We maintain process tanks and wash bays, and we build our own field equipment. Much of the work is picking up and placing small parts between pipes, in places that are hosed down or flooded. Current isn't allowed there. We need a slender fluid-driven robot arm with five axes and a gripper, fed through flexible lines from a separate actuation box that holds all its motors and electronics and stands on dry ground.

Two people carry the set in and connect it on site. The arm must hold its load when power fails. It must stop on a two-channel circuit that also takes a remote stop. It bolts to our existing plates and must accept our standard tools.

This is a premium product: reliability counts for more than price, but tooling must suit the volume. The maker is a general machinery firm with machining, sheet metal, welding, printing and assembly, and suppliers for castings, forgings, mouldings, rubber, gears, heat treatment, coatings and electronics.

| Need | Target or limit |
|---|---|
| Volume | 20 a year |
| Payload | 1 kg at full reach |
| Reach from shoulder axis | at least 0.95 m |
| Travel, each axis | at least 120° |
| Speed, each axis | at least 45°/s |
| Width of the two long links | at most 110 mm |
| Work to grip | up to 25 mm across |
| Box, with its controls and line ends | at most 400 × 500 × 110 mm, splash-proof |
| Lines between box and arm | at least 1.5 m |
| Mass of the set | at most 35 kg |
| Supply | 48 V DC, 480 W continuous |
| Surroundings | 5 to 40 °C; arm under 1 m of water |
| Life at full load and speed | 1,500 h |
| Floor plate | eight M8 on a 194 mm circle |
| Tool face | ISO 9409-1-50-4-M6 |

## Design

**What the joints must hold**

1. *Load case.* The worst pose is the arm level and stretched out with 1 kg at the fingertips. Links of 328 and 320 mm and a hand of 428 mm give 1.075 m with the elbow 5.5° short of straight. The payload asks 9.81 × 1.075 = 10.5 N m of the shoulder. My mass budget is 1.7 kg for the upper arm, 1.5 for the forearm, 1.6 for the wrist and 0.8 for the gripper. That adds about 30 N m, so the shoulder needs 41 N m, the elbow 22 and the wrist pitch 9. The base turns about a vertical axis and only accelerates the arm.

**Moving torque without current**

2. *One sealed circuit for each direction.* A pump with servo valves would need position sensors in the arm, which carry current. Instead each joint has its own motor-driven master, whose displacement gives the joint's position.

3. *Rolling diaphragms, not sliding seals.* In a sealed circuit every leak moves the joint: 1 ml lost behind a 1,520 mm² piston is 0.66 mm, or 2.1° at the shoulder. A diaphragm clamped at its bead has no sliding seal to leak past.

4. *Two opposed cylinders a joint.* A diaphragm can only push. A return spring at the shoulder would have to give 43.7 N m / 18 mm = 2.4 kN over 44 mm, and the piston would have to push against it as well as the load. The gripper moves only 7 mm, so it does have a spring. That makes eleven circuits in six twin-bore lines.

**Cylinders inside a 110 mm link**

5. *Shoulder.* Two 46 mm cylinders side by side would need a block 105 mm wide, before hoses and covers. They stand in a row instead and form the upper arm's spine, drawn together by four M4 rods. The base and elbow use twin blocks with 36 mm bores; the wrist's two axes use 28 mm.

6. *Tendons on drums.* Each piston of the five axes pulls two HMPE tendons through a hardened cross pin. Steel rope of 3.5 mm wants a drum of about 20 diameters, 70 mm; 140° would then take 86 mm of stroke. HMPE runs on a 36 mm drum with 44 mm, inside a 47 mm stroke. At the 3.2 MPa relief pressure the weakest tendons, in the roll joint, carry 531 × 3.2 / 2 = 0.85 kN and break at 3.1 kN. In the base and roll joints, sheaves turn the tendons towards the drum.

7. *Bearings.* Both pistons pull on a pitch bearing all the time. The shoulder's carries 2 × 1,520 × 1.8 MPa = 5.5 kN on a hot day. A thin 50 × 66 × 8 bearing is rated at 5 kN, so the shoulder has a crossed roller bearing, 20.9 kN static. The elbow's pull is 2 × 908 × 1.8 = 3.3 kN, which the thin one bears, but not the pull at relief pressure (see the weak spots).

8. *One bent housing, used twice.* Shoulder and wrist both need a roll face, a pitch hub and a hollow bend for hoses. One A356 sand casting with 4 mm walls and 1.5° draft serves both. Milled from solid, the closed bend couldn't be hollowed.

**Six masters in a flat box**

9. *Drive.* A 0.66 N m frameless motor turns the nut of a 10 × 1 roller screw with a piston on each end; the gripper's has one. Thrust is 0.66 × 2π / 0.001 × 0.8 = 3.3 kN, or 2.18 MPa. About 0.5 MPa is lost in the lines at the shoulder's full speed, which leaves 1.68 MPa. A 2 mm lead would halve the thrust and leave 0.6 MPa, about 15 N m at the shoulder.

| Joint | Needed, N m | Rated / peak, N m |
|---|---|---|
| Base | acceleration only | 23.9 / 28.5 |
| Shoulder | 41 | 43.7 / 52.0 |
| Elbow | 22 | 23.9 / 28.5 |
| Wrist pitch | 9 | 11.0 / 13.1 |
| Roll | 1, for work 100 mm off axis | 10.2 / 12.1 |

10. *Holding.* A 0.5 N m brake on each rotor holds 0.5 × 2π / 0.001 = 3.1 kN even without screw friction. That is 56 N m at the shoulder.

11. *Layout.* The masters are 56 mm square and lie side by side at 58 mm pitch, with drives and control board above them. Gutters under them lead a leak to a probe that stops the arm.

**Lines, liquid and wiring**

12. The lines carry water with 35% glycol at 13 bar standing pressure, so that both pistons keep their tendons taut. A 75 ml accumulator and a charge valve on each master chamber take up thermal expansion.

13. Hoses of 4 mm run through the column, the hollow shafts and beside the cylinders. Screw unions join each link's lengths. A self-sealing coupling behind the foot parts arm and box for carrying.

14. Both stop channels pass through the button on the box and a socket for the remote stop.

**How the pieces are made**

At 20 sets a year, nothing justifies a metal mould.

- Turned: column and wrist tubes in 6061; joint shafts and ring nuts in 7075. Bearing seat and drum are cut in one chucking, to run true.
- Milled: twin barrels and bonnets in hard-anodised 6061; bearing eyes in 7075.
- Sand cast, then machined: bent housings and the box wall.
- Sintered PA12: link covers with 2.2 mm walls (1.3 mm at the upper arm's drum and tendons), hatches and hose ducts.
- Laser cut: clamp rings, gaskets, finger pads.
- Hardened stainless 420: cross pins and anchor pins.
- Bought: diaphragms, tendons, bearings, motors, screws, brakes, encoders, drives, valves, sensors, hoses and fittings.

**Assembly and service**

1. Put each joint's pistons in their barrel and press the cross pins in through the slots; then lay in the diaphragms and screw them down under their caps.
2. Build each link's spine on the bench. Add bearing and shaft, hook on the tendons with the pistons pushed home, and lay the hoses.
3. Build the two roll drives in the open; only then slide sleeve and barrel over them.
4. Screw each link to its hub through a 56 mm hand hole in the housing, or from behind the elbow bracket.
5. Join the hoses, then build the masters, screw them to the base plate and close the box.
6. Stand the box 1.5 m from the column, and the remote stop no nearer. Couple the lines, flush at 2 bar to the bleed screws, home each joint on its stop and charge. Then fit hatches and covers.

**Check against the brief**

- Volume: met; no made piece needs a metal mould.
- Payload: to be tested, once the arm's mass is worked out from the model. The shoulder's margin is about 7%, and an arm 10% over budget uses it up; the seat valves named below take a share of it too.
- Reach: met, 1.075 m for 0.95 m.
- Travel: met, 140°, and 150° in roll, where 120° is asked.
- Speed: rated 45 to 120°/s; line loss to be tested.
- Link width: met, 96 mm of at most 110 mm.
- Grip: the pads open about 54 mm at their middle. The fingers close as a V and hold by friction, so wet grip on 25 mm is to be tested.
- Box: met, 348 × 436 × 94 mm over button and line ends, within 400 × 500 × 110 mm. Splash-proofing, and heat without a fan, to be tested.
- Lines: met; 1.7 m along the middle of the ribbon, and more than 1.5 m on the inside of its bends.
- Mass: estimated at 27 to 31 kg; to be weighed.
- Supply: 48 V, 10 A continuous; peaks reach 15 A. To be tested.
- Surroundings: arm bearings are sealed stainless and the shells flood freely. The column's two key holes are at 153 mm, and water below them could only seep out past the hoses, so a 4 mm hole through the foot's wall, level with its floor, drains it; about 3 ml stays in the tail of each base cylinder. Immersion and the temperature range to be tested.
- Life: the screw gives (16 / 3.3)³ = 114 million turns, or 2,200 h at 848 rpm. Diaphragms and tendons to be tested.
- Floor plate and tool face: met; eight 9 mm holes on 194 mm, and four M6 on 50 mm with a 31.5 mm pilot and a 6 mm pin hole.
- No current in the arm: met; every electric part is in the box or on its wall. Stop circuit: provided, to be tested. Holding: provided for a power cut, to be tested; missed for a leak, which lets a joint sink or drops the work.
- Cost: not costed.

Weak spots that stay open; the model that follows has none of the changes named here yet, and they must be made before release:

- Tendon stretch lets the tool sink about 4 mm under 1 kg by estimate, and hose swelling adds to that; the buyer has yet to say what sag the work allows.
- The brakes hold through the liquid, so a leak lets a joint sink. Each cylinder of shoulder, elbow and wrist pitch needs a seat valve on its port that a spring shuts when power or a circuit's pressure fails, held open through the free twelfth bore and relieving at 3.2 MPa. Its room has to be worked out, its weight and flow loss must stay within the shoulder's 7%, and a torn diaphragm would still let the joint sink, so people must be fenced off from under the arm.
- Switched off and warmed to relief pressure, the elbow bearing carries 2 × 908 × 3.2 = 5.8 kN against its 5 kN, and the wrist pitch bearing 2 × 531 × 3.2 = 3.4 kN against its 3.2 kN. Both joints need stronger bearings, whose room in the eyes has to be worked out.
- The gripper's line passes a rotary union, whose sliding seal may leak. Its spring opens the fingers, so a leak drops the work; the spring must close them and the liquid open them, with force and room to be worked out for 1 kg in the wet. That line must then stand well below 13 bar, which would push the fingers open with 531 × 1.3 = 0.69 kN, and vent if it warms with the power off.
- The base bearing takes the arm's tilt of 47 N m, about 4 × 47 / 0.058 = 3.2 kN of its 5 kN, and on a hot day the tendons add a sideways pull of about 0.9 kN, or 1.6 kN at relief pressure. That pull acts below the bearing and so tilts it too, by up to 27 N m, or 4 × 27 / 0.058 = 1.9 kN. Together that makes up to 6.7 kN on estimated masses, so the base needs a stronger one as well.
- The stop button is on the box, which can stand within the arm's reach, as it is drawn. Only the rule in step 6 of the assembly keeps the box and the remote stop outside it: the arm reaches 1.075 + 0.097 = 1.17 m from the column's axis, and the 1.7 m lines let the box stand 1.5 m away. A rule isn't enough: a fence round this reach, with its switch in series with the remote stop on the stop socket, has to be agreed with the buyer.

design.py (build123d, millimetres) builds the pieces and their assembly, and ends with product, the parts list, where each made piece names the folder of its shop programs. Part 1 of 5:

FILE: design.py
"""Fluid-driven arm with five axes and a gripper, its ribbon of six fluid wires, and the actuation box that holds all motors."""

import functools
import math
from bisect import bisect
from collections import defaultdict, namedtuple
from itertools import accumulate, groupby

from build123d import *


def cos(angle):
    return math.cos(math.radians(angle))


def sin(angle):
    return math.sin(math.radians(angle))


# Skeleton
NECK_Z = 184  # roll face of the shoulder housing above the floor
RISE, OFFSET = 124, 97  # a housing's pitch axis from its roll face, along and across the roll axis
UPPER_ARM, FOREARM = 328, 320
UPPER_ANGLE, FORE_ANGLE, TOOL_ANGLE = 25.5, 65, 32.5  # from level
BASE_TURN = 21  # base and box, against the plane of the arm
COLUMN_TURN = BASE_TURN + 135  # the wires enter the foot between two of its screws
HUB_FACE = 28  # a housing's joint face from its middle
SPINE = 34.5  # a link's joint face from its spine
JOINT_GAP = 1
SWING, FOLDED = 140, 65  # travel of a joint, and how far the three pitch joints stand from the middle of it
ROLL_SWING = 150

# Fasteners and fits
PITCH = {2.5: 0.45, 3: 0.5, 4: 0.7, 5: 0.8, 6: 1, 8: 1.25}
CLEAR = {2.5: 2.9, 3: 3.4, 4: 4.5, 5: 5.5, 6: 6.6, 8: 9}
CAP_HEAD = {2.5: 4.5, 3: 5.5, 4: 7, 5: 8.5, 6: 10}
KEY = {2.5: 2, 3: 2.5, 4: 3, 5: 4, 6: 5}
SUNK_HEAD = 2.24  # ISO 10642, in diameters
PILOT_PLAY = 0.06  # on the diameter, taken off the spigot
PRESS, PIN_PRESS, PIN_FIT, PIN_PLAY = 0.03, 0.02, 0.02, 0.05  # a made piece over its hole; a dowel's hole where it is pressed, where it locates, where it turns
NIP = 0.15  # a bearing's outer ring stands out of its seat, so that the clamp grips it
LEAD_IN = 0.5
NO_ROOM = 200  # a cut that runs out of the piece

# Rolling-diaphragm cylinders; z runs from the clamped rim the way the piston is pushed
FOLD, FABRIC = 2, 0.4  # gap between piston and bore; wall of the diaphragm
BEAD, BEAD_DEPTH, BEAD_FREE = 2, 1.2, 1.5
CAP_THICK, CAP_STUD, STUD, CROWN = 2, 7.8, 6, 8
CAP_STEP, CROWN_GAP = 4, 0.3  # the cap seats on a step, which leaves the diaphragm three quarters of its wall
PORT, PORT_WALL = 5, 5
BLEED_SIDE, BLEED_HIGH, ROUND_BLEED, KEY_HOLE = 6, 8, 9, 8  # a bleed screw from its bore's axis and from the bonnet's back; the way for its key
PIN_D, PIN_NECK, PIN_GROOVE, PIN_LIP, LIP_D = 8, 5, 2.7, 0.9, 7.6  # a tendon's eye lies in the groove at each end of a cross pin
EYE_LONG = 1.4  # an eye's throat from its pin, in diameters of the lip or head that it just passes
LAND, LAND_FLAT, LAND_DROP = 12, 4, 0.3  # a piston's barrel-shaped land
LUG_R, TWIN_FLANGE, TAIL_SCREW, TAIL_SEAT, SIDE_SCREW = 3.2, 8, 11, 9.5, 11
TWIN_SOCKET, SPIGOT = 1, 1.2  # a twin barrel in its bonnet; what enters a barrel's tail, or a round bonnet's back
PEG_D, PEG_LONG, PEG_OUT, PEG_Y = 3, 10, 4, 13  # small dowels


class Ram(namedtuple("Ram", "bore stroke")):
    """The sizes of a cylinder that follow from its bore and its stroke from stop to stop."""

    area = property(lambda c: math.pi * (c.bore - FOLD) ** 2 / 4)
    bonnet = property(lambda c: c.stroke / 2 + 3 + PORT_WALL)
    pin = property(lambda c: c.stroke + 7)  # cross pin behind the piston's crown
    piston = property(lambda c: c.pin + LAND / 2)
    barrel = property(lambda c: c.piston + c.stroke / 2 + 2)
    side = property(lambda c: c.bore / 2 + 3)  # each bore of a twin from its middle
    half = property(lambda c: c.bore / 2 + 3.7)  # half the thickness of a twin's bonnet
    lug = property(lambda c: (round(c.side + math.sqrt((c.bore / 2 + 5) ** 2 - (c.half - LUG_R) ** 2), 1), c.half - LUG_R))


LARGE, MEDIUM, SMALL, GRIP = Ram(46, 47), Ram(36, 43), Ram(28, 35), Ram(28, 10)
TWIN_PORT = {MEDIUM: 13, SMALL: 8.2}  # each line port of a twin from its middle
TUBE_OD, ROUND_OD, SOCKET, TIE, TIE_LUG, ROUND_PORT = 52, 54, 1.5, 21.5, 4, 12  # the large cylinder and its tie rods
TIE_ROD, TUBE_FLATS, ROUND_FLATS = 264, 50.6, 52.6
STAGGER = 1.5  # each shoulder cylinder off the spine, so that the far one's tendons pass the near one's eyes
PORT_ROOM = 5.2  # behind a shoulder piston, for the next bonnet's fittings
SHOULDER_BARREL = LARGE.barrel + PORT_ROOM

# Joints: a crossed roller bearing in the shoulder, thin-section four-point bearings in the others, and drums for two tendons a piston
Bearing = namedtuple("Bearing", "bore outer width")
CROSSED, BIG, LITTLE = Bearing(50, 80, 13), Bearing(50, 66, 8), Bearing(35, 47, 7)
ROLLER_PCD, ROLLER_D, ROLLER_GAP, CROSSED_EDGE = 64.3, 4.9, 0.25, 0.65  # the crossed rollers; each ring from their circle, and its chamfers
CROSSED_SHIFT = 2.5  # that bearing off the spine, so that the hoses pass under it
Anchor = namedtuple("Anchor", "d sunk free head thick")  # a headed pin in a drum, on which a tendon's eye hangs
LARGE_ANCHOR, SMALL_ANCHOR = Anchor(5, 4.5, 2.6, 8, 0.8), Anchor(3, 3.7, 1.9, 5.2, 0.7)


class Drive(namedtuple("Drive", "cylinder bearing drum tendon anchor track hollow")):
    """drum: pitch radius; track: tendons from the middle; hollow: the shaft's bore."""

    root = property(lambda d: d.drum - d.tendon / 2)
    leg = property(lambda d: round(d.tendon / math.sqrt(2), 1))  # an eye has half of the tendon's fibres each side
    eye = property(lambda d: d.anchor.d / 2 + d.leg)  # half its width
    spread = property(lambda d: round(math.degrees((d.eye + 0.4) / d.root)))  # each of two anchors from the middle between them
    low_track = property(lambda d: d.track if d.bearing is LITTLE else WIDE_TRACK)  # on a pitch shaft's drum beside the flange
    step = property(lambda d: d.anchor.head / 2 + d.leg - d.low_track)  # that drum ends where an eye still passes its anchor's head
    sill = property(lambda d: d.step + SILL_THICK)  # of a pitch shaft's window
    under = property(lambda d: CROSSED_SHIFT * (d.bearing is CROSSED) - d.bearing.width / 2)  # a pitch bearing's two faces from the spine
    over = property(lambda d: d.under + d.bearing.width)


WIDE_TRACK, NARROW_TRACK = 29.2, 24.6
BASE_DRIVE = Drive(MEDIUM, BIG, 16.5, 2, SMALL_ANCHOR, WIDE_TRACK, 23)
SHOULDER_DRIVE = Drive(LARGE, CROSSED, 18, 3.5, LARGE_ANCHOR, WIDE_TRACK, 23)
ELBOW_DRIVE = Drive(MEDIUM, BIG, 16.5, 3, LARGE_ANCHOR, NARROW_TRACK, 21)
WRIST_DRIVE = Drive(SMALL, LITTLE, 13, 2.5, SMALL_ANCHOR, NARROW_TRACK, 16)
ROLL_DRIVE = Drive(SMALL, LITTLE, 12, 1.5, SMALL_ANCHOR, WIDE_TRACK, 14)
NUT_THICK, RELIEF, ABUT = 4.5, 1.6, 1.6  # ring nut; thread relief; how far a shoulder covers a ring
SEAT_PLAY = 0.01
FLANGE_D, FLANGE_THICK, FLANGE_PCD, FLANGE_PILOT = 72, 5, 62, 30
PITCH_FLANGE, PITCH_THICK, PITCH_PCD, OPENING_D = 55, 8, 45, 56  # a pitch shaft's flange passes the opening in its link's tray
DOWEL_D, DOWEL_LONG, DOWEL_ANGLE = 5, 12, 90  # clocks each flange and carries its torque
WINDOW_BACK, WINDOW_R = (4.5, 8), 4.2  # a pitch shaft's window ends so far behind its axis, at its sill and under a large bearing
SILL_STEP, SILL_THICK, SILL_FILLET = 5.5, 1.5, 1.5  # the closed ring between drum and window, on which the post stands
HUB_RECESS, HUB_PAD = 9, 8
FLANGE_Z = -(SPINE + JOINT_GAP + HUB_RECESS)  # back of a pitch shaft's flange, from the spine
EYE_RIM, EYE_FLOOR, EYE_SCREW, CLAMP_THICK = 7, 3, 3.7, 2
SHOULDER_EYE_D, EYE_FILLET, LOCK_THREAD, LOCK_PITCH, LOCK_SPARE = 88, 8.5, 82, 1, 0.5  # the shoulder's eye, and its lock ring's thread, which runs on past the bearing's face
CROSSED_ABUT, SPANNER_PCD, SPANNER_PIN = 72, 76.4, 2.5  # the bore of that eye's floor and of the lock ring; the ring's holes for a pin spanner
TRAY_PAD_PCD, TRAY_PAD, TRAY_THREAD = 80, 8, 7.5  # the pads under that eye, to which the tray is screwed
EAR_REACH, EAR_TIP, FOOT_MOUNT = 33, 7, 27  # where the trays are screwed to the wrist's eye, and to the foot of the elbow's
FOOT_X, FOOT_THICK = 47, 6.5  # where the cylinders stand on a bearing eye
CLAMP_ANGLES, INNER_ANGLES, OUTER_ANGLES = (45, 135, 225, 315), (105, 255), (160, 200)
BRACKET_X = FOOT_X + SOCKET + 2 * (LARGE.bonnet + SHOULDER_BARREL)
BRACKET_Z = -FLANGE_Z - 2 * SPINE - JOINT_GAP  # face that takes the elbow shaft
BRACKET_SCREWS, BRACKET_SEAT = [(BRACKET_X + 11, side * 26) for side in (1, -1)], 1
BRACKET_WALL, BRACKET_EYE = 9, 34  # its upright, and the hole in that
HOOK_WIDE, HOOK_THICK, HOOK_NOSE = 12, 4, 3  # the upper arm's dark cover hooks into that hole
SPACER = FOREARM - 2 * FOOT_X - sum(c.bonnet + c.barrel for c in (MEDIUM, SMALL))

# Roll units; z runs from the bonnet's back towards the output
BLOCK_FEET, BLOCK_EARS, BLOCK_PAD, DRUM_FOOT, TRACK_Z, BLOCK_TOP = 10.5, 11.5, -10, 17.5, 24.7, 36.5
SHEAVE_R, SHEAVE_D, SHEAVE_WIDE, SHEAVE_BORE, AXLE_D, AXLE_LONG = 9, 20, 5, 8, 6, 14
SHEAVE_SLOT, SLOT_FLOOR = SHEAVE_WIDE + 0.4, 9.5
TRACK_STEP = 4.3  # the two tendons that cross have a track each, above and below that of the other two
BLOCK_ANGLES, ROD_ANGLES = {BASE_DRIVE: (42.5, 137.5, 246, 294), ROLL_DRIVE: (71, 109, 270)}, (68, 112, 270)
BLOCK_R, BLOCK_SCREW = {BASE_DRIVE: 39, ROLL_DRIVE: 33}, {BASE_DRIVE: 36.2, ROLL_DRIVE: 27.3}
UNION_Z, UNION_SEAT, UNION_END, PLUG_NOSE = 24.5, 29.5, 48.5, (6, 7.5)  # rotary union in the tool shaft, and the tool's plug in it
LIP = 2.5  # wall over a roll bearing

# Base
BASE_R, BASE_RIM, BASE_HIGH = 116, 10, 22
BOLT_PCD, BOLT_FLOOR, BOLT_PHASE = 194, 9, 16
POCKET_CORE, POCKET_R, SCALLOP_R, SCALLOP_DEEP = (3, 9), 6.5, 80, 13  # a bolt's pocket is a triangle with round corners, which points outward
COLUMN_R, SLEEVE_BORE, FOOT_TOP, FOOT_FLARE = 45, 43, 66, 58
FOOT_PCD, FOOT_BORE, FOOT_ANGLES = 85, 39, (0, 45, 135, 180)
FOOT_SCREWS, RADIAL_Z, RADIAL_SEAT, PAD_Z = (45, 135, 225, 315), 45, 3.5, 49
PLUG_Z, PLUG_THICK, FOOT_STEP, TAIL_Z = 40, 9.5, 51.5, 52
COLUMN_ROD, ROD_TOP, FLANGE_SEAT, NUT_POCKET = 203, 207, 9, 11  # three rods draw head and sleeve down on the foot
INLET_Z, INLET, GROMMET_Y, GROMMET_THICK, SLIT = 33, (65, 13), -29, 5, 0.5
COUPLING, COUPLING_Y, COUPLING_DEEP, COUPLING_SCREW = (78, 24), -65, (20, 40), (35, 4)  # behind the foot
BLOCK_Z = TAIL_Z + MEDIUM.barrel + MEDIUM.bonnet
SLEEVE_TOP, NOSE_R = NECK_Z - 2.5, 41
HEAD_RIM, HEAD_RIM_THICK, HEAD_SPIGOT = 44.2, 1.7, 3  # the column's head rests on the sleeve, in the gap under the housing

# Bent housing: sections from the outer side (x, z) to the inner side (x, z), half thickness, fullness
NECK_R, NECK_WALL, NECK_BORE, NECK_DEPTH, NECK_FLANGE, NECK_PILOT = 44, 4, 41.5, 30, 7, 44
NECK_LEAN, HUB_R, HUB_FLAT, HUB_THICK, HUB_FULL = 49, 46, 56, 30, 3.4
HATCH_GAP, HATCH_ANGLES, SPOT_FACE = 0.2, (30, 210), 2  # a hand hole in the hub's back
DRAFT = math.tan(math.radians(1.5))
NECK_ROWS = [
    (NECK_R, 0, -NECK_R, 0, NECK_R, 2),
    (NECK_R, 17, -NECK_R, 17, NECK_R, 2),
    (NECK_R, 35, -NECK_R, 31, NECK_R, 2),
    (41, 57, -46, 42, 43, 2),
    (27, 78, -53, 52, 41, 2),
    (3, 100, -64, 60, 37, 2.2),
    (-21, 120, -80, 68, 33, 2.5),
    (-44, 139, -101, 77, 30, 3),
]

# Link shells: x from the grey hub, half width, bottom (the joint side), top, fullness above and below
WALL = 2.2
UPPER_ROWS = [
    (0, 47, -34, 37.9, 6, 6),
    (24, 46, -34, 39, 4.6, 4.6),
    (55, 42, -34, 40, 2.8, 3.3),
    (90, 37.5, -34, 41, 2.5, 2.7),
    (122, 36.5, -34, 41, 2.5, 2.5),
    (160, 38, -34, 41, 2.6, 2.3),
    (200, 41.5, -34, 40, 2.6, 2.3),
    (240, 45, -34, 38, 3, 2.5),
    (280, 47, -34, 35, 4.5, 4.2),
    (UPPER_ARM, 48, -34, 31, 7, 6),
]
FORE_ROWS = [
    (0, 46, -34, 34, 4, 6),
    (24, 44, -34, 36, 3.6, 4.5),
    (55, 40, -34, 38, 3, 2.8),
    (90, 37.5, -34, 39, 2.7, 2.8),
    (125, 39, -34, 39, 2.5, 2.8),
    (164, 43.7, -34, 39, 2.3, 2.7),
    (205, 45.5, -34, 39, 2.4, 2.7),
    (240, 46.5, -34, 39, 3.4, 3.2),
    (280, 47.5, -34, 37, 3.6, 4),
    (FOREARM, 47, -34, 33, 3.2, 6),
]
OVAL_X, OVAL_Z, OVAL_END, OVAL_BLEND = 236, 23, 36, 10
OVAL_ROWS = [(OVAL_X - 8, 31, -4, 22, 3.4, 2), (OVAL_X, 32, -4, 22, 3.4, 2), (OVAL_X + 8, 31, -4, 22, 3.4, 2)]
VENT_D, VENT_EYE = 21, 13
FACE_R, FACE_Z, FACE_SLOPE = 36, 36.2, 20  # the round, flat face on the upper arm's shoulder
TONGUE, FLANK, TONGUE_HALF, SEAM = 194, 215, 34, 0.4  # the seam between grey and dark
CREASE_Z, CREASE, CREASE_END = 20, (2, 0.7), 290
RIM_R, BOSS_R, SHELL_SPLIT, SHELL_GRIP = 45.5, 3.8, 5.5, 3.5
THIN_WALL, THIN_END, THIN_WIDE = 1.3, 270, 42  # the upper arm's shells under its tendons and over its drum
Link = namedtuple("Link", "rows shift split ties")  # shift: of its seam; split: the level at which the halves meet, on the far side; ties: screws between them
UPPER_LINK = Link(tuple(UPPER_ROWS), 0, -SHELL_SPLIT, ((62, 36.3), (186, 36.3), (224, 38.8)))
FORE_LINK = Link(tuple(FORE_ROWS), -9, SHELL_SPLIT, ((155, 36.5),))

# Wrist and gripper; z runs from the housing's roll face towards the fingertips
BARREL_LONG, BARREL_BORE, BARREL_SWELL = 116, 42, 45
WAIST = (32, 70, 0.7)  # the barrel's waist: where it starts, where it is deepest, and how deep; it runs all round
ADAPTER_LONG, ADAPTER_BORE, BARREL_SCREW, SCREW_SPREAD = 24, 38.8, 19, 12
ROLL_BLOCK_Z = 75.5
HEAD_NOSE, HEAD_THICK, HEAD_SCREW = 35, 6, 39  # the barrel's head, screwed to its lip under the collar
TOOL_Z, TOOL_D, TOOL_PCD, TOOL_PILOT, TOOL_RECESS = 130.5, 63, 50, 31.5, 6  # ISO 9409-1-50-4-M6
TOOL_ANGLES, COLLAR_PILOT = (45, 135, 225, 315), 3
COLLAR_R, COLLAR_END, COLLAR_GROOVES = 43, 143, (125, 133, 138)
COLLAR_BLEED, BLEED_SEAT, BLEED_END, BLEED_RECESS = 137, 38, 12.5, 7.5  # on the far side
CORE_R, CORE_FLANGE, SPRING_SEAT, CORE_END = 17, 6, 173, 219
CORE_PCD, CORE_ANGLES, CORE_SEAT = 42, (22.5, 112.5, 202.5, 292.5), 3.5  # screws that keep the gripper whole off the arm
BREATHER_D, BREATHER_Z = 4, SPRING_SEAT - 3  # the dry side of the gripper's diaphragm breathes and drains under the cover
COVER_R, COVER_BEND, COVER_STEP, COVER_END, COVER_FLAT, COVER_ANGLES = 36, 184, 200, 208, 24.5, (70, 110)
PIVOT, TAIL, LINK_LONG = (8, 212), (8, -14), 14  # finger pivot (y, z); its tail from there
FINGER_WIDE, TAIL_THICK, LINK_THICK, TIP_START, TIP_END = 16, 8, 4, 248, 293
TIP_SCREWS, TIP_JOINT, FINGER_EDGE, TIP_EDGE = (254, 263), 7, 1.5, 0.8
PAD, PAD_THICK, PAD_BACK = (14, 23), 2, 2.1  # rubber on the gripping faces
ROD_D, ROD_SPREAD, ROD_EYE, FINGER_PIN, GRIP_PISTON, GRIP_BOSS = 8, 4.3, 3.9, 4, 10, 7
ROD_PIN = PIVOT[1] + TAIL[1] - math.sqrt(LINK_LONG**2 - (PIVOT[0] + TAIL[0] - ROD_SPREAD) ** 2)
GRIP_SHUT, GRIP_TRAVEL, OPENING = 4.3, 7, 22.5  # the gripper's piston with the fingers shut
FORK_FLOOR = ROD_PIN - ROD_EYE - GRIP_TRAVEL  # the rod's head stops on it with the fingers open, short of the links' dead point
ROD_START, ROD_STUD = COLLAR_END + GRIP_SHUT + GRIP_PISTON + GRIP_BOSS, 8.5
SPRING_D, SPRING_WIRE, SPRING_COILS, SPRING_FREE = 20, 1.6, 4, 36
SPRING_FITTED = SPRING_SEAT - ROD_START + GRIP_BOSS

# Master unit: a frameless motor turns the nut of a roller screw with a piston on each end; z along the screw, y up
MASTER_SIDE, MASTER_END, MASTER_WALL, MASTER_JOINT = 56, 90, 41.2, 26
ROTOR_BEARING = Bearing(17, 40, 12)  # 7203 B
HOUSING_SEAT = ROTOR_BEARING.outer - 0.02  # stays tight when the motor warms its housing
STATOR_D, STATOR_Z, STACK, WINDING, ROTOR_D, ROTOR_SEAT = 50, -21, 22, 4, 35, 30
SCREW_D, LEAD, SCREW_SQUARE, SCREW_BORE, SCREW_THREAD = 10, 1, 7, 11, (-47.5, 25.75)
NUT_D, NUT_Z, NUT_LONG, NUT_PLAY, END_THREAD, END_PILOT = 24, -24, 27, 0.04, 25, 1.5
NUT_END = NUT_Z + NUT_LONG
MASTER_PISTON, MASTER_CROWN, SCREW_STUD = 25, 13, 5
GUIDE_D, GUIDE_HEAD, GUIDE_SQUARE, GUIDE_END, SHIM, FILL_Z = 16, 20, 49.5, 53.2, 0.5, -21
BRAKE_D, BRAKE_LONG, BRAKE_SCREW, READER_THICK, READER_GAP = 48, 15, 22, 1.6, 0.5
HUB_D, HUB_SEAT, HUB_FLATS, HUB_Z = 26, 22, 20, 13.5  # the brake's hub slides on two flats
READER_Z = MASTER_JOINT - BRAKE_LONG - READER_THICK
RING_Z, ROTOR_TOP = STATOR_Z + STACK, READER_Z - READER_GAP  # the encoder's ring butts on the magnets
LEAD_Z, BUSH_D, LEAD_SLOT, DRIVE_Z, DRIVE_SIZE, MOUNT_X = 8.5, 14, 6, -28, (40, 14, 44), 22
MOUNT_Z, POST_X, POST_Z, DRAIN_Z, DRAIN_D = (-60, 0), -15, (36, 78), 46, 4
VALVE_D, VALVE_HIGH, VALVE_PORT, BONNET_SEAT = 14, 24, 14, 5.5
MOTOR_TORQUE, SCREW_YIELD, JOINT_YIELD = 0.66, 0.8, 0.95  # N m; efficiency of the screw, and of diaphragms and tendons
LINE_LOSS, TOP_PRESSURE = 0.5, 2  # MPa: lost in both lines at the shoulder's full speed; the most across a joint
PRESSURE = MOTOR_TORQUE * 1000 * 2 * math.pi * SCREW_YIELD / LEAD / LARGE.area - LINE_LOSS

# Actuation box; x across its front, y to the rear
BOX_AT = (-527, 525)
BOX_X, BOX_WAIST, BOX_Y, PILLAR_Y, WAIST_Y = 174, 140.5, 203, 132, 112
ROOM_X, ROOM_FRONT, ROOM_REAR, ROOM_CORNER, BOX_WALL, BOX_BEAD, BEAD_HIGH = 131, -190, 193.5, 11, 9.5, 1.5, 6
PLATE_THICK, PLATE_RIM, WALL_TOP = 5, 9.2, 87
BROW_Z, BROW_X, APRON_Z, APRON_X, APRON_THICK = 72, (105, 140), 0.5, (96, 131), 3.5  # the band over the front and the lip under it: where their ends begin to run out, and where they have
CREST, CREST_GAP = 3, 0.3  # over the brow the wall rises in front of the lid; likewise at the rear
REBATE, GASKET, GASKET_FREE = 3, 1.3, 2  # lid and plate close on the wall, over foam in a rebate of this width and depth
LID_THICK, PANEL_HIGH, PANEL_INSET, GROOVE = 3, 4, 11, (-60, -150, 138)
LID_EDGE, PLATE_EDGE, FUSE_AT = 4.2, 5.3, (52, 183.8)
LID_SCREWS = [(i * x, j * y) for i in (1, -1) for j in (1, -1)
        for x, y in (*((BOX_X - LID_EDGE, y) for y in (146, 167, 188)), *((BOX_WAIST - LID_EDGE, y) for y in (15, 42)))]
PLATE_SCREWS = [(i * x, y) for i in (1, -1) for x, y in (*((ROOM_X + PLATE_EDGE, y) for y in (90, 0, -90)), (80, ROOM_FRONT - PLATE_EDGE), (80, ROOM_REAR + PLATE_EDGE))]
OUTLET_Z, OUTLET, OUTLET_THICK, LAMP = 25, (76, 23), 1.5, (-121, 42)
GLAND, GLAND_SCREW, GLAND_POST, GLAND_GAP, GLAND_FREE, GLAND_PLATE = (80, 18), 34, 6, 4.2, 5, 27.5  # seals the wires behind the outlet
GLAND_Y, GLAND_PORTS, KEEPER_AT = ROOM_FRONT + GLAND_GAP, {1: 6, -1: 15}, 23.5  # the gland plate's face; its two rows of ports and its keeper screws from there
FACE_Y, LAMP_DEEP = BOX_Y - BOX_BEAD, 12
REAR_X, SOCKET_Z, PANEL_D, SOCKET_DEEP = 149, (38, 66), 16, 15  # sockets
STOP_X, STOP_Z, STOP_SEAT, STOP_PANEL, STOP_THREAD, STOP_DEEP = 143, 55, 22, 3.5, 9.5, 28  # stop button
STOP_SUNK = FACE_Y - ROOM_REAR - STOP_PANEL
PENDANT_Z, SERVICE_Z, SERVICE_DEEP = 24, 30, 9  # the socket for a second stop under the button, and the port for the liquid
MASTER_Y, MASTER_PITCH, MASTER_Z = -125, 58, PLATE_THICK + MASTER_SIDE / 2
GUTTER, GUTTER_Y, PROBE = (5, 1), (-157, 170), (12, 7, 6)  # a leak runs from the masters' drains to the probe
SUMP_AT, SUMP_D, PLUG_THREAD = (-46, -160), 10, 3.5  # the gutters' drain
GUARD_X, GUARD_Y, GUARD_WALL, GUARD_NOTCH = 100.8, (-150, 130), 1.8, (10, 9, 5.5)  # a wall between valves and board; its notches for the leads
STORE, STORE_AT, STORE_SCREW, STORE_NECK, TEE = (86, 26, 58), (86, -173.7), 28, 7, (60, -165, PLATE_THICK + MASTER_SIDE + VALVE_PORT)  # the accumulator
BOARD_X, BOARD_Y, BOARD_THICK, POST = (28, 100), (-152, 190), 1.6, 8
BOARD_POSTS = [(z, MASTER_Y + k * MASTER_PITCH + POST_X) for k in range(6) for z in POST_Z]
HEADER_SHIFT, SUPPLY_Y, DATA_Y, STOP_Y, LAMP_X, PROBE_X, PLUG_DEEP = -4, 176, 136, 157, 57, 67, 9  # connectors along the board's edges
HEADER_Y = [MASTER_Y + k * MASTER_PITCH + HEADER_SHIFT for k in range(6)]

# Lines
TUBE, TUBE_PITCH, WIRE, WIRE_PITCH, WIRES = 4, 4.3, 8.5, 10, 6
WIRE_HOLE, WIRE_GRIP, TUBE_BORE, TUBE_GRIP = 8.7, 8, 2.7, 3.8  # holes in metal and in rubber
FITTING_D, FITTING_HIGH, SLEEVE_D, PLUG_D = 8.5, 8.5, 6.5, 7
PORT_HIGH, PORT_REACH, FITTING_NOTCH = 4.5, 14, (10, 9.6)  # the hose leaves an elbow fitting this high and this far out
FERRULE_D, FERRULE_LONG, BEND_RADIUS, WATER = 9.6, 10.5, 3.15, 1
STEM_BORES, STEM_GROOVE, STEM_NECK = 1.6, (7, 3), (5.5, 4.4)  # a ferrule's stem: its bores from the middle, the groove of each port, the neck for the keeper screw
SLEEVE_PITCH, SLEEVE_OUT, SLEEVE_DEEP = 7.5, 7, 8  # the coupling's two rows of crimp sleeves; how far a hose enters a sleeve
JOINER_LONG, JOINER_PITCH, JOINER_ROOM = 24, 7.3, 18  # screw unions in the hoses
HUB_JOINERS, ARM_JOINERS = 48, (250, 32, 8)  # where they lie: from a housing's pitch axis, and in the upper arm
DUCT_PITCH, DUCT_WEB, DUCT_WALL, DUCT_END, DUCT_PAD = 4.1, 2.9, 1.2, 4.5, 9  # channels that keep the hoses off the cross pins
Duct = namedtuple("Duct", "cylinder half high long")  # the cylinder on whose bonnet it is screwed; half its inside width; its flanks and its end from that screw
COLUMN_DUCT, BARREL_DUCT = Duct(MEDIUM, 15.2, 9.3, 96), Duct(SMALL, 10.4, 12.6, 78)
FORE_DUCT = Duct(MEDIUM, 10.4, 8.6, FOREARM - 2 * (FOOT_X + SIDE_SCREW) + DUCT_END)
COLUMN_LANE, BLOCK_LANE, NECK_KNEE = 31, 9.6, 54  # where the hoses run: up the column, under the base drum, round the housing's bend
BORE_LANE, WINDOW_LANE, FOOT_LANE, SIDE_LANE = 0.3, -18.4, -22.2, 30.7  # in the shoulder shaft, out of its window, past the eye's foot, along the upper arm
NEST_ROW, NEST_SIDE = 3.1, 2.6  # in that shaft each row of hoses lies in the gaps of the one before
PORT_LANE = PORT_REACH + BEND_RADIUS * TUBE + 0.2  # a hose's corner, from the fitting that it turns into
ELBOW_LANE, FLOOR_LANE, BOX_LANE = -17.8, -PORT_LANE, 63.2
RIBBON = [  # middle of the ribbon (x, y, z) and its bank
    (-584, 46, 16, 0), (-568, -33, 7, 0), (-549, -151, 5, 0), (-470, -268, 5, 0), (-345, -342, 5, 0), (-193, -368, 5, 0), (-58, -339, 5, 0),
    (78, -229, 5, 0), (138, -88, 9, 0), (171, 25, 23, -15), (206, 108, 42, -22), (214, 180, 60, 0), (168, 222, 68, 18), (108, 190, 58, 12),
]

# Frames
SHOULDER = Vector(-OFFSET, 0, NECK_Z + RISE)
ELBOW = SHOULDER - Vector(cos(UPPER_ANGLE), 0, sin(UPPER_ANGLE)) * UPPER_ARM
WRIST = ELBOW + Vector(cos(FORE_ANGLE), 0, sin(FORE_ANGLE)) * FOREARM
UPPER_Y = -(HUB_FACE + JOINT_GAP + SPINE)
FORE_Y = UPPER_Y + 2 * SPINE + JOINT_GAP
FLIP = Rot(180, 0, 0)
COLUMN = Rot(0, 0, COLUMN_TURN)
SHOULDER_NECK = Pos(0, 0, NECK_Z)
UPPER = Plane(SHOULDER + (0, UPPER_Y, 0), ELBOW - SHOULDER, (0, -1, 0)).location
FORE = Plane(WRIST + (0, FORE_Y, 0), ELBOW - WRIST, (0, 1, 0)).location
ELBOW_EYE = Pos(FOREARM, 0, 0) * Rot(0, 0, 180)
WRIST_NECK = Plane(WRIST + (0, FORE_Y + UPPER_Y, 0), (-sin(TOOL_ANGLE), 0, cos(TOOL_ANGLE)), (cos(TOOL_ANGLE), 0, sin(TOOL_ANGLE))).location * Pos(OFFSET, 0, -RISE)
TOOL = WRIST_NECK * FLIP
NECK_HUB = Plane((-OFFSET, HUB_RECESS - HUB_FACE, RISE), (1, 0, 0), (0, -1, 0)).location
NECK_FACE = Pos(0, 0, NECK_DEPTH) * FLIP
BRACKET_HUB = Pos(UPPER_ARM, 0, BRACKET_Z) * FLIP * Rot(0, 0, 30)
ALONG_X = Plane((0, 0, 0), (0, 1, 0), (1, 0, 0)).location  # a cylinder's frame in a link or in the box
BOX = Rot(0, 0, BASE_TURN) * Pos(*BOX_AT, 0)


# ---------------------------------------------------------------- modelling helpers


def facing(point, normal):
    """A place at point whose z is normal."""
    return Plane(point, z_dir=normal).location


def around(radius, angles, z=0.0):
    return [Pos(radius * cos(a), radius * sin(a), z) for a in angles]


def radial(radius, angles, z):
    return [Plane((radius * cos(a), radius * sin(a), z), (-sin(a), cos(a), 0), (cos(a), sin(a), 0)).location for a in angles]


def corners(x, y, z=0.0):
    return [Pos(i * x, j * y, z) for i in (1, -1) for j in (1, -1)]


def below(places):
    """The same places, for work from the other side."""
    return [place * FLIP for place in places]


def flange_holes(frame, pcd=FLANGE_PCD):
    return [frame * place for place in around(pcd / 2, range(0, 360, 60))]


def flange_dowel(frame, pcd=FLANGE_PCD):
    return [frame * place for place in around(pcd / 2, [DOWEL_ANGLE])]


def outline(*points, plane=Plane.XY):
    """A sketch through points; a third figure breaks that corner with a chamfer, or with a radius if it is negative."""
    with BuildSketch() as sketch:
        Polygon(*[p[:2] for p in points], align=None)
        for x, y, size in (p for p in points if len(p) > 2):
            corner = sketch.vertices().sort_by_distance((x, y, 0))[0]
            chamfer(corner, size) if size > 0 else fillet(corner, -size)
    return plane * sketch.sketch


def half_section(*points):
    """The half section of a turned piece, through points (radius, z)."""
    return outline(*points, plane=Plane.XZ)


def cut_holes(places, *profile):
    """Cuts a round hole of that profile (radius, depth) down from each place."""
    points = [(0, 0, -profile[0][1]), *[(r, 0, -depth) for r, depth in profile if r], (0, 0, -profile[-1][1])]
    with Locations(*places):
        add(Solid.revolve(Face(Wire.make_polygon(points)), 360, Axis.Z), mode=Mode.SUBTRACT)


def drilled(places, d, depth, blind=False):
    cut_holes(places, (d / 2, 0), (d / 2, depth), *[(0, depth + 0.3 * d)] * blind)


def tapped(places, size, depth):
    """Blind threads, drilled three pitches deeper."""
    core, end = size - PITCH[size], depth + 3 * PITCH[size]
    cut_holes(places, (size / 2, 0), (size / 2, depth), (core / 2, depth), (core / 2, end), (0, end + 0.18 * core))


def countersunk(places, size, depth):
    head, clear = SUNK_HEAD * size / 2 + 0.05, CLEAR[size] / 2
    cut_holes(places, (head, -1), (head, 0), (clear, head - clear), (clear, depth))


def counterbored(places, size, seat, depth):
    head = CAP_HEAD[size] / 2 + 0.25
    cut_holes(places, (head, 0), (head, seat), (CLEAR[size] / 2, seat), (CLEAR[size] / 2, depth))


def bored(places, d, depth):
    """A seat with a lead-in."""
    cut_holes(places, (d / 2 + LEAD_IN, 0), (d / 2, LEAD_IN), (d / 2, depth))


def section(half, low, high, fullness, slope=0.0):
    """A superellipse across X, whose halves lean in by slope, the draft."""
    edges = []
    for top, power in zip((high, low), fullness):
        lean = min(slope * abs(top), 0.6 * half)
        turns = [k * math.pi / 400 for k in range(401)]
        rise = [math.sin(t) ** (2 / power) if 0 < k < 400 else 0 for k, t in enumerate(turns)]
        fine = [Vector(0, (half - lean * r) * math.copysign(abs(math.cos(t)) ** (2 / power), math.cos(t)), top * r) for t, r in zip(turns, rise)]
        run = [0, *accumulate((b - a).length for a, b in zip(fine, fine[1:]))]
        spots = [(bisect(run, s := run[-1] * k / 12) - 1, s) for k in range(1, 12)]
        points = [fine[0], *(fine[i] + (fine[i + 1] - fine[i]) * ((s - run[i]) / (run[i + 1] - run[i])) for i, s in spots), fine[-1]]
        ways = [Vector(0, -lean, way * top).normalized() * (run[-1] / 12) for way in (1, -1)]
        edges.append(Edge.make_spline(points, ways, parameters=list(range(13)), scale=False))
    return Wire(edges)


def even(rows, count):
    """Rows at even steps, on curves that pass through the given ones and never overshoot them."""
    steps = [math.dist(a[:4], b[:4]) for a, b in zip(rows, rows[1:])]
    rates = [[(v - u) / h for u, v in zip(a, b)] for a, b, h in zip(rows, rows[1:], steps)]
    slopes = [rates[0], *([2 * p * q / (p + q) if p * q > 0 else 0 for p, q in zip(a, b)] for a, b in zip(rates, rates[1:])), rates[-1]]
    out = []
    for i in range(count):
        s, k = i * sum(steps) / (count - 1), 0
        while k < len(steps) - 1 and s > steps[k]:
            s, k = s - steps[k], k + 1
        t, h = s / steps[k], steps[k]
        out.append([(1 + 2 * t) * (1 - t) ** 2 * a + t * (1 - t) ** 2 * h * p + t * t * (3 - 2 * t) * b + t * t * (t - 1) * h * q
                for a, b, p, q in zip(rows[k], rows[k + 1], slopes[k], slopes[k + 1])])
    return out


def hub_end(row, way, depth=None):
    """Rows that close a body round the axis through row, from there out to the tip."""
    x, half, low, high, above, under = row
    full = lambda a, n: (1 - sin(a) ** n) ** (1 / n)
    blend = lambda a, n: n + (2 - n) * sin(a) ** 4
    return [(x + way * (depth or half) * sin(a), half * cos(a), low * full(a, under), high * full(a, above), blend(a, above), blend(a, under))
            for a in (15, 30, 45, 57, 68, 77, 85)]


@functools.cache
def link_body(rows, wall=0.0, depth=None, count=44):
    """A smooth solid along X through rows, round at both ends; with wall, the room inside it."""
    rows = [(x, half - wall, low + wall, high - wall, *n) for x, half, low, high, *n in rows]
    rows = even([*hub_end(rows[0], -1, depth)[::-1], *rows, *hub_end(rows[-1], 1, depth)], count)
    return Solid.make_loft([section(half, low, high, n).moved(Pos(x, 0, 0)) for x, half, low, high, *n in rows])


@functools.cache
def neck_body(wall=0.0):
    """The bent housing's outside, from its roll face to the tip of its hub; with wall, the room inside it."""
    rows = [((xo + xi) / 2, (zo + zi) / 2, math.hypot(xo - xi, zo - zi) / 2 - wall, thick - wall, math.degrees(math.atan2(zo - zi, xo - xi)), n)
            for xo, zo, xi, zi, thick, n in NECK_ROWS]
    hub = (0, HUB_R - wall, 0, HUB_THICK - wall, HUB_FULL, HUB_FULL)
    rows += [(-OFFSET - x * sin(NECK_LEAN), RISE + x * cos(NECK_LEAN), half, thick, NECK_LEAN, n) for x, half, _, thick, n, _ in [hub, *hub_end(hub, 1)]]
    return Solid.make_loft([Plane((x, 0, z), (-sin(a), 0, cos(a)), (0, 1, 0)) * section(half, -thick, thick, (n, n), DRAFT)
            for x, z, half, thick, a, n in even(rows, 30)])


def turn_between(frame, other):
    """Degrees from the x axis of frame to that of other, about the first one's z."""
    x = (frame.inverse() * other).x_axis.direction
    return math.degrees(math.atan2(x.Y, x.X))


# ---------------------------------------------------------------- cylinders


def make_piston(c):
    """The diaphragm rolls on the skirt. The land at the tail takes the cross pin; the piston rocks on it, so that its two tendons share the load."""
    skirt, land = c.bore / 2 - FOLD, c.bore / 2 - 0.06
    with BuildPart() as piston:
        revolve(half_section((STUD / 2, 0), (skirt, 0, -1), (skirt, c.piston - LAND), (land - LAND_DROP, c.piston - LAND),
                (land, c.pin - LAND_FLAT / 2), (land, c.pin + LAND_FLAT / 2), (land - LAND_DROP, c.piston, 0.4),
                (skirt - 1.5, c.piston, 0.4), (skirt - 1.5, CROWN), (STUD / 2, CROWN)), Axis.Z)
        drilled([facing((0, c.bore / 2, c.pin), (0, 1, 0))], PIN_D, c.bore)
    return piston.part


def make_piston_cap(c):
    """Clamps the diaphragm's crown; the two holes take a pin spanner."""
    with BuildPart() as cap:
        revolve(half_section((0, -CAP_THICK), (c.bore / 2 - FOLD, -CAP_THICK, 0.5), (c.bore / 2 - FOLD, 0), (CAP_STEP + CROWN_GAP, 0), (CAP_STEP, CROWN_GAP),
                (STUD / 2 - 0.7, CROWN_GAP), (STUD / 2 - 0.7, CROWN_GAP + 1.5), (STUD / 2, CROWN_GAP + 1.5),
                (STUD / 2, CROWN_GAP + CAP_STUD, 0.7), (0, CROWN_GAP + CAP_STUD)), Axis.Z)
        drilled(below(around(9, (0, 180), -CAP_THICK)), 2.5, CAP_THICK)
    return cap.part


def make_cross_pin(track):
    """Hardened, and pressed into a piston; a tendon's eye is hooked over the lip at each end."""
    inner, outer = track - PIN_GROOVE / 2, track + PIN_GROOVE / 2
    half = [((PIN_D + PRESS) / 2, inner, 0.3), (PIN_NECK / 2, inner, 0.5), (PIN_NECK / 2, outer, 0.5), (LIP_D / 2, outer, 0.2), (LIP_D / 2, outer + PIN_LIP, 0.2), (0, outer + PIN_LIP)]
    with BuildPart() as pin:
        revolve(half_section(*[(r, -z, *corner) for r, z, *corner in half[::-1]], *half), Axis.Z)
    return pin.part


def make_anchor_pin(a):
    """Hardened, and pressed into a drum down to a feeler under its head; the head keeps the eye on when the tendon is slack."""
    r = (a.d + PIN_PRESS) / 2
    with BuildPart() as pin:
        revolve(half_section((0, -a.sunk), (r, -a.sunk, 0.3), (r, a.free), (a.head / 2, a.free, 0.2), (a.head / 2, a.free + a.thick), (0, a.free + a.thick)), Axis.Z)
    return pin.part


def pin_slots(c, places):
    """Slots for the cross pins; their ends stop the pistons before a diaphragm leaves its fold, and give each joint its zero."""
    with BuildSketch(Plane.XZ) as slots:
        with Locations(*[(x, c.pin) for x in places]):
            SlotCenterToCenter(c.stroke, PIN_D + 0.1, rotation=90)
    return slots.sketch


def twin_outline(c):
    with BuildSketch() as sketch:
        RectangleRounded(2 * (c.lug[0] + LUG_R), 2 * c.half, LUG_R)
        SlotCenterToCenter(2 * c.side, 2 * c.half - 0.4)
        fillet([v for v in sketch.vertices() if abs(abs(v.X) - c.lug[0] - LUG_R) < 1e-4 and abs(v.Y) < c.lug[1] - 0.1], 8.5)
    return sketch.sketch


def twin_bores(c, z=0.0):
    return [Pos(side * c.side, 0, z) for side in (1, -1)]


def tail_screws(z):
    return [Pos(0, side * TAIL_SCREW, z) for side in (1, -1)]


def twin_pilot(c, play=0.0):
    with BuildSketch() as sketch:
        SlotCenterToCenter(2 * c.side, c.bore + 2 * BEAD + 1 - play)
    return sketch.sketch


def twin_pegs(z):
    return [Pos(0, side * PEG_Y, z) for side in (1, -1)]


def make_twin_barrel(c):
    with BuildPart() as barrel:
        extrude(Pos(0, 0, TWIN_SOCKET) * twin_outline(c), TWIN_FLANGE - TWIN_SOCKET)
        extrude(twin_pilot(c, PILOT_PLAY), TWIN_SOCKET)
        with BuildSketch():
            SlotCenterToCenter(2 * c.side, c.bore + 4)
        extrude(amount=c.barrel)
        bored(below(twin_bores(c)), c.bore, c.barrel)
        extrude(pin_slots(c, (c.side, -c.side)), c.bore, both=True, mode=Mode.SUBTRACT)
        drilled(below(corners(*c.lug)), 3, TWIN_FLANGE)
        if c is SMALL:
            counterbored(below(tail_screws(0)), 4, TAIL_SEAT, c.barrel)
        else:
            tapped(tail_screws(c.barrel), 4, 9)
    return barrel.part


def chamber(c, places):
    """The wet room of a bonnet, with the rebate for the diaphragm's bead."""
    cut_holes(places, (c.bore / 2 + BEAD, 0), (c.bore / 2 + BEAD, BEAD_DEPTH), (c.bore / 2, BEAD_DEPTH), (c.bore / 2, c.bonnet - PORT_WALL))


def bleed_ports(c):
    """In a bonnet's side, where a key reaches them on the finished arm."""
    z = BLEED_HIGH - c.bonnet
    if c is LARGE:
        return [facing((ROUND_OD / 2 + STAGGER, ROUND_BLEED, z), (1, 0, 0))]
    return [facing((side * (c.side + BLEED_SIDE), c.half, z), (0, 1, 0)) for side in (1, -1)]


def line_ports(c):
    """Across a bonnet's back."""
    return [0] if c is LARGE else [side * TWIN_PORT[c] for side in (1, -1)]


def make_twin_bonnet(c):
    with BuildPart() as bonnet:
        extrude(Pos(0, 0, TWIN_SOCKET) * twin_outline(c), -c.bonnet - TWIN_SOCKET)
        extrude(twin_pilot(c), TWIN_SOCKET, mode=Mode.SUBTRACT)
        chamber(c, twin_bores(c))
        drilled(below([Pos(x, 0, -c.bonnet) for x in line_ports(c)]), PORT, PORT_WALL)
        drilled(bleed_ports(c), PORT, 2 * PORT_WALL)
        drilled(below(twin_pegs(-c.bonnet)), PEG_D + PIN_FIT, PEG_OUT + 1, blind=True)
        drilled(corners(*c.lug, TWIN_SOCKET), CLEAR[3], NO_ROOM)
        tapped(radial(c.half, (90, 270), SIDE_SCREW - c.bonnet), 3, 6)  # for a hose duct and the forearm's cover
    return bonnet.part


def keyed_round(place, play=0.0):
    """A shoulder barrel's outline: its two flats clock it in each socket, and clear the tendons."""
    with BuildSketch(place) as sketch:
        Circle((TUBE_OD - play) / 2)
        Rectangle(2 * TUBE_OD, TUBE_FLATS - play, mode=Mode.INTERSECT)
    return sketch.sketch


def make_round_bonnet(front, back, line=0.0):
    """For the shoulder: a socket on each face locates a barrel, or the bearing eye; front, back and line: each socket and the line's port off the spine."""
    r, wide = ROUND_OD / 2, ROUND_OD / 2 + STAGGER
    with BuildPart() as bonnet:
        with BuildSketch(Plane.XY.offset(SOCKET)) as sketch:
            SlotCenterToCenter(2 * STAGGER, ROUND_OD)
            Rectangle(NO_ROOM, ROUND_FLATS, mode=Mode.INTERSECT)
            with Locations(*corners(TIE, TIE)):
                Circle(TIE_LUG)
            fillet([v for v in sketch.vertices() if abs(math.hypot(abs(v.X) - STAGGER, v.Y) - r) < 1e-4 and 1 < abs(v.Y) < TIE + TIE_LUG], 6.5)
            Polygon((0, 0), (wide, 0), (wide, ROUND_BLEED + PORT), (TIE + TIE_LUG, TIE), (TIE, TIE), align=None)
        extrude(amount=-LARGE.bonnet - 2 * SOCKET)
        for place in (Pos(front, 0, 0), Pos(back, 0, -LARGE.bonnet) * FLIP):
            extrude(keyed_round(place), SOCKET, mode=Mode.SUBTRACT)
        chamber(LARGE, [Pos(front, 0, 0)])
        drilled([Pos(0, line, -LARGE.bonnet) * FLIP], PORT, PORT_WALL)
        drilled(bleed_ports(LARGE), PORT, 2 * (PORT_WALL + STAGGER))
        drilled(corners(TIE, TIE, SOCKET), CLEAR[4], NO_ROOM)
    return bonnet.part


def make_shoulder_barrel():
    """Two of these in a row are the upper arm's spine; the notch lets the next bonnet's hose out."""
    inner, outer = LARGE.bore / 2, (TUBE_OD - PILOT_PLAY) / 2
    with BuildPart() as barrel:
        revolve(half_section((inner, 0, LEAD_IN), (outer, 0, 0.2), (outer, SHOULDER_BARREL, 0.2), (inner, SHOULDER_BARREL, LEAD_IN)), Axis.Z)
        with BuildSketch():
            Rectangle(2 * TUBE_OD, TUBE_FLATS - PILOT_PLAY)
        extrude(amount=SHOULDER_BARREL, mode=Mode.INTERSECT)
        extrude(pin_slots(LARGE, (0,)), TUBE_OD, both=True, mode=Mode.SUBTRACT)
        with BuildSketch(Plane.YZ):
            with Locations((0, SHOULDER_BARREL)):
                RectangleRounded(12, 2 * (PORT_ROOM + 4), 4)
        extrude(amount=-TUBE_OD, mode=Mode.SUBTRACT)
    return barrel.part


# ---------------------------------------------------------------- pitch joints


def nut_thread(b):
    return b.bore - 2


def anchor_angles(drive):
    """Where each of a joint's four tendons ends on its drum, and on which track."""
    if drive in BLOCK_R:
        return [(90 if rise.Y < 0 else 270 + side * drive.spread, rise.Z) for side, rise, _ in sheaves(drive)]
    return [(side * (180 - drive.spread), z) for side in (1, -1) for z in (drive.track, -drive.low_track)]


def anchors(drive):
    return [place for angle, z in anchor_angles(drive) for place in radial(drive.root, [angle], z)]

def anchor_holes(drive):
    drilled(anchors(drive), drive.anchor.d, drive.root + 1 - drive.hollow / 2)


def make_ring_nut(b):
    with BuildPart() as nut:
        revolve(half_section((nut_thread(b) / 2, 0), (b.bore / 2 + ABUT + 0.6, 0, 0.3),
                (b.bore / 2 + ABUT + 0.6, NUT_THICK, 0.3), (nut_thread(b) / 2, NUT_THICK)), Axis.Z)
        drilled(around(b.bore / 2 + ABUT + 1, range(0, 360, 90), NUT_THICK), 3, 2)
    return nut.part


def eye_screws(b, angles, z):
    return around(b.outer / 2 + EYE_SCREW, angles, z)


def tray_screws(b, z):
    """Outside the tray's opening; the shoulder's are on pads that stand out under that z."""
    if b is CROSSED:
        return around(TRAY_PAD_PCD / 2, INNER_ANGLES, z - TRAY_PAD)
    return around(EAR_REACH, INNER_ANGLES, z) if b is LITTLE else eye_screws(b, INNER_ANGLES, z)


def foot_mounts():
    """Under the foot of the elbow's eye, beside the hose duct."""
    return below([Pos(FOOT_X - FOOT_THICK / 2, side * FOOT_MOUNT, -MEDIUM.half - 0.3) for side in (1, -1)])


def make_clamp_ring(b):
    with BuildPart() as ring:
        with BuildSketch():
            Circle(b.outer / 2 + EYE_RIM)
            Circle(b.outer / 2 - ABUT, mode=Mode.SUBTRACT)
        extrude(amount=CLAMP_THICK)
        drilled(eye_screws(b, CLAMP_ANGLES + OUTER_ANGLES, CLAMP_THICK), CLEAR[3], CLAMP_THICK)
    return ring.part


def make_lock_ring():
    """Screws into the shoulder's eye, and clamps the bearing's outer ring all round."""
    with BuildPart() as ring:
        revolve(half_section((CROSSED_ABUT / 2, 0, 0.3), (LOCK_THREAD / 2, 0, 0.7), (LOCK_THREAD / 2, NUT_THICK, 0.3), (CROSSED_ABUT / 2, NUT_THICK)), Axis.Z)
        drilled(around(SPANNER_PCD / 2, range(0, 360, 90), NUT_THICK), SPANNER_PIN, NUT_THICK)
    return ring.part


def window(drive):
    top, out, back = drive.under - EYE_FLOOR, drive.bearing.bore, WINDOW_BACK[drive.bearing is not LITTLE]
    return outline((-WINDOW_BACK[0], drive.sill, -WINDOW_R), (out, drive.sill), (out, top), (-back, top, -WINDOW_R), plane=Plane.XZ)


def make_pitch_shaft(drive, phase):
    """Hollow, with a drum each side of the bearing and a wide window for the hoses; phase: its flange holes from that window."""
    b, root, bore = drive.bearing, drive.root, drive.hollow / 2
    seat, thread, face, end = (b.bore - SEAT_PLAY) / 2, nut_thread(b) / 2, drive.over, drive.track + drive.eye
    ring, step = root + SILL_STEP, drive.step
    with BuildPart() as shaft:
        revolve(half_section(
            (bore, FLANGE_Z - 2, LEAD_IN), ((FLANGE_PILOT - PILOT_PLAY) / 2, FLANGE_Z - 2, 0.3),
            ((FLANGE_PILOT - PILOT_PLAY) / 2, FLANGE_Z), (PITCH_FLANGE / 2, FLANGE_Z, 0.3),
            (PITCH_FLANGE / 2, FLANGE_Z + PITCH_THICK, 0.3), (root, FLANGE_Z + PITCH_THICK),
            (root, step, -SILL_FILLET), (ring, step, 0.3), (ring, drive.sill), (seat + ABUT, drive.sill + seat + ABUT - ring), (seat + ABUT, drive.under),
            (seat, drive.under), (seat, face - RELIEF), (thread - 0.7, face - RELIEF), (thread - 0.7, face), (thread, face), (thread, face + NUT_THICK, 0.7),
            (root, face + NUT_THICK), (root, end, 0.3), (bore, end, LEAD_IN)), Axis.Z)
        extrude(window(drive), b.bore, both=True, mode=Mode.SUBTRACT)
        flange = Pos(0, 0, FLANGE_Z + PITCH_THICK) * Rot(0, 0, phase)
        drilled(flange_holes(flange, PITCH_PCD), 5, PITCH_THICK)
        drilled(flange_dowel(flange, PITCH_PCD), DOWEL_D + PIN_FIT, PITCH_THICK)
        anchor_holes(drive)
    return shaft.part


def make_shoulder_eye():
    """Its H7 seat takes a crossed roller bearing 50 x 80 x 13, which the tendons pull towards the foot."""
    low, top, half = SHOULDER_DRIVE.under - EYE_FLOOR, SHOULDER_DRIVE.over + NUT_THICK, TUBE_OD / 2 + 0.5
    seat, thread, core, end = CROSSED.outer / 2, LOCK_THREAD / 2, (LOCK_THREAD - LOCK_PITCH) / 2, SHOULDER_DRIVE.over - LOCK_SPARE
    back, foot = FOOT_X - FOOT_THICK, Pos(FOOT_X, 0, 0) * ALONG_X
    with BuildPart() as eye:
        with BuildSketch(Plane.XY.offset(low)) as plan:
            Circle(SHOULDER_EYE_D / 2)
            Rectangle(FOOT_X, 2 * half, align=(Align.MIN, Align.CENTER))
            fillet(plan.vertices().filter_by_position(Axis.X, 0, back), EYE_FILLET)
        extrude(amount=top - low)
        with BuildSketch(Plane.YZ.offset(back)):
            Rectangle(2 * half, 2 * half)
        extrude(amount=FOOT_THICK)
        extrude(keyed_round(foot, PILOT_PLAY), SPIGOT)
        with BuildSketch(*tray_screws(CROSSED, low)):
            Circle(BOSS_R)
        extrude(amount=TRAY_PAD)
        with BuildSketch(Plane.XY.offset(WINDOW_LANE + FITTING_NOTCH[1] / 2)):
            with Locations((FOOT_X, 0)):
                Rectangle(2 * FITTING_NOTCH[0], FITTING_NOTCH[1])
        extrude(amount=-NO_ROOM, mode=Mode.SUBTRACT)
        revolve(half_section((0, low), (CROSSED_ABUT / 2, low), (CROSSED_ABUT / 2, SHOULDER_DRIVE.under), (seat, SHOULDER_DRIVE.under),
                (seat, end - RELIEF - LEAD_IN), (core, end - RELIEF), (core, end), (thread, end), (thread, top - LEAD_IN),
                (thread + LEAD_IN, top), (thread + LEAD_IN, half), (0, half)), Axis.Z, mode=Mode.SUBTRACT)
        tapped(below(tray_screws(CROSSED, low)), 3, TRAY_THREAD)
        drilled([foot * p for p in corners(TIE, TIE)], CLEAR[4], FOOT_THICK)
    return eye.part


def make_bearing_eye(drive):
    """Holds the outer ring of the elbow's or the wrist's bearing; the cylinders stand on its foot."""
    c, b = drive.cylinder, drive.bearing
    top, low, back = b.width / 2 - NIP, -b.width / 2 - EYE_FLOOR, FOOT_X - FOOT_THICK
    y, z, edge = *c.lug, LUG_R + 0.3
    with BuildPart() as eye:
        with BuildSketch(Plane.XY.offset(low)):
            Circle(b.outer / 2 + EYE_RIM)
            for a in INNER_ANGLES * (b is LITTLE):
                root = (b.outer / 2 + EYE_RIM - 0.1) * sin(45)
                add(Rot(0, 0, a) * outline((root, -root), (EAR_REACH + EAR_TIP, 0, -4), (root, root)))
            Polygon((0, 0), (12, -b.outer / 2 - 3), (FOOT_X - FOOT_THICK, -y - edge), (FOOT_X - FOOT_THICK, y + edge), (12, b.outer / 2 + 3), align=None)
        extrude(amount=top - low)
        with BuildSketch(Plane.YZ.offset(back)):
            Rectangle(2 * (y + edge), 2 * (z + edge))
        extrude(amount=FOOT_THICK)
        foot = Pos(FOOT_X, 0, 0) * ALONG_X
        drilled([foot * p for p in twin_pegs(0)], PEG_D - PIN_PRESS, FOOT_THICK)
        with BuildSketch(Plane.XY.offset(FITTING_NOTCH[1] / 2)):
            with Locations(*[(FOOT_X, n) for n in line_ports(c)]):
                RectangleRounded(2 * FITTING_NOTCH[0], FITTING_NOTCH[1], 3.2)
        extrude(amount=-NO_ROOM, mode=Mode.SUBTRACT)
        bored([Pos(0, 0, top)], b.outer, b.width - NIP)
        drilled([Pos(0, 0, top)], b.outer - 2 * ABUT, top - low)
        drilled(eye_screws(b, CLAMP_ANGLES + OUTER_ANGLES, top) + tray_screws(b, top), 3, top - low)
        if drive is ELBOW_DRIVE:
            tapped(foot_mounts(), 3, 6)
        drilled([foot * p for p in corners(y, z)], CLEAR[3], FOOT_THICK)
    return eye.part


def make_elbow_bracket():
    """Ends the upper arm's spine and carries the elbow shaft."""
    face, half = BRACKET_X - SOCKET, TUBE_OD / 2 + STAGGER + 1
    with BuildPart() as bracket:
        with BuildSketch(Plane.XY.offset(BRACKET_Z)):
            with Locations((UPPER_ARM, 0)):
                Circle(FLANGE_D / 2)
            Polygon((face, -half), (UPPER_ARM - 8, -FLANGE_D / 2 + 1), (UPPER_ARM - 8, FLANGE_D / 2 - 1), (face, half), align=None)
        extrude(amount=HUB_PAD)
        with BuildSketch(Plane.XY.offset(BRACKET_Z)):
            with Locations((face, 0)):
                Rectangle(BRACKET_WALL, 2 * half, align=(Align.MIN, Align.CENTER))
        extrude(amount=half - BRACKET_Z)
        spine = Pos(face, 0, 0) * ALONG_X * FLIP
        extrude(keyed_round(spine * Pos(-STAGGER, 0, 0)), -SOCKET, mode=Mode.SUBTRACT)
        drilled([spine], BRACKET_EYE, BRACKET_WALL)
        tapped([spine * p for p in corners(TIE, TIE)], 4, 10)
        bored([BRACKET_HUB], FLANGE_PILOT, HUB_PAD)
        drilled(flange_holes(BRACKET_HUB, PITCH_PCD), CLEAR[5], HUB_PAD)
        drilled(flange_dowel(BRACKET_HUB, PITCH_PCD), DOWEL_D - PIN_PRESS, HUB_PAD)
        counterbored([Pos(*p, BRACKET_Z + HUB_PAD) for p in BRACKET_SCREWS], 3, BRACKET_SEAT, HUB_PAD)
    return bracket.part


def make_forearm_spacer():
    """Joins the tails of the elbow's and the wrist's barrels; its spigots enter their bores, and keep the two axes parallel."""
    with BuildPart() as spacer:
        with BuildSketch() as plan:
            RectangleRounded(2 * SMALL.side + SMALL.bore + 2, MEDIUM.bore + 4, 12)
        extrude(amount=SPACER)
        for c, z in ((SMALL, -SPIGOT), (MEDIUM, SPACER)):
            with BuildSketch(Plane.XY.offset(z)):
                with Locations(*twin_bores(c)):
                    Circle((c.bore - PILOT_PLAY) / 2)
                add(plan.sketch, mode=Mode.INTERSECT)
            extrude(amount=SPIGOT)
        drilled(twin_bores(SMALL, SPACER + SPIGOT), SMALL.bore - 4, NO_ROOM)
        drilled(tail_screws(SPACER + SPIGOT), CLEAR[4], NO_ROOM)
    return spacer.part


def make_hose_duct(duct):
    """A channel from bonnet to tail, open towards the tray or sleeve that closes it; x runs along it from its screw."""
    c, wide = duct.cylinder, 2 * (duct.half + DUCT_WALL)
    if duct is FORE_DUCT:  # its pad is screwed to the wrist's bonnet
        pad, drop, seats = duct.long - DUCT_PAD, c.half - SMALL.half, (0, duct.long - DUCT_END)
    else:  # its pad butts on the barrel's flange, so that it can't turn
        pad, drop, seats = c.bonnet - SIDE_SCREW + TWIN_FLANGE + 0.1, c.half - c.bore / 2 - 2, (0,)
    with BuildPart() as channel:
        with BuildSketch(Plane.YZ.offset(-DUCT_END)):
            Rectangle(wide, duct.high, align=(Align.CENTER, Align.MIN))
            with Locations((0, DUCT_WEB)):
                RectangleRounded(2 * duct.half, 2 * duct.high, 1, align=(Align.CENTER, Align.MIN), mode=Mode.SUBTRACT)
        extrude(amount=duct.long + DUCT_END)
        with BuildSketch():
            with Locations((pad, 0)):
                Rectangle(DUCT_PAD, wide, align=(Align.MIN, Align.CENTER))
        extrude(amount=-drop)
        countersunk([Pos(x, 0, DUCT_WEB) for x in seats], 3, DUCT_WEB + drop)
    return channel.part


# ---------------------------------------------------------------- roll joints


def sheaves(drive):
    """For each of the four tendons: its piston's side, where it rises and to which track, and the bearing on which it runs from there to the drum."""
    out = []
    for side in (1, -1):
        for y in (drive.track, -drive.track):
            x = drive.cylinder.side
            heading = math.degrees(math.atan2(-y, -x) + math.asin(drive.drum / math.hypot(x, y)))
            out.append((side, Vector(side * x, y, TRACK_Z + side * TRACK_STEP * (y < 0)), Vector(side * cos(heading), sin(heading), 0)))
    return out


def sheave_places(drive):
    """The middle of each sheave, z along its axle and pointing out of the block."""
    return [Plane(rise + run * SHEAVE_R - (0, 0, SHEAVE_R), run, Vector(0, 0, side).cross(run)).location for side, rise, run in sheaves(drive)]
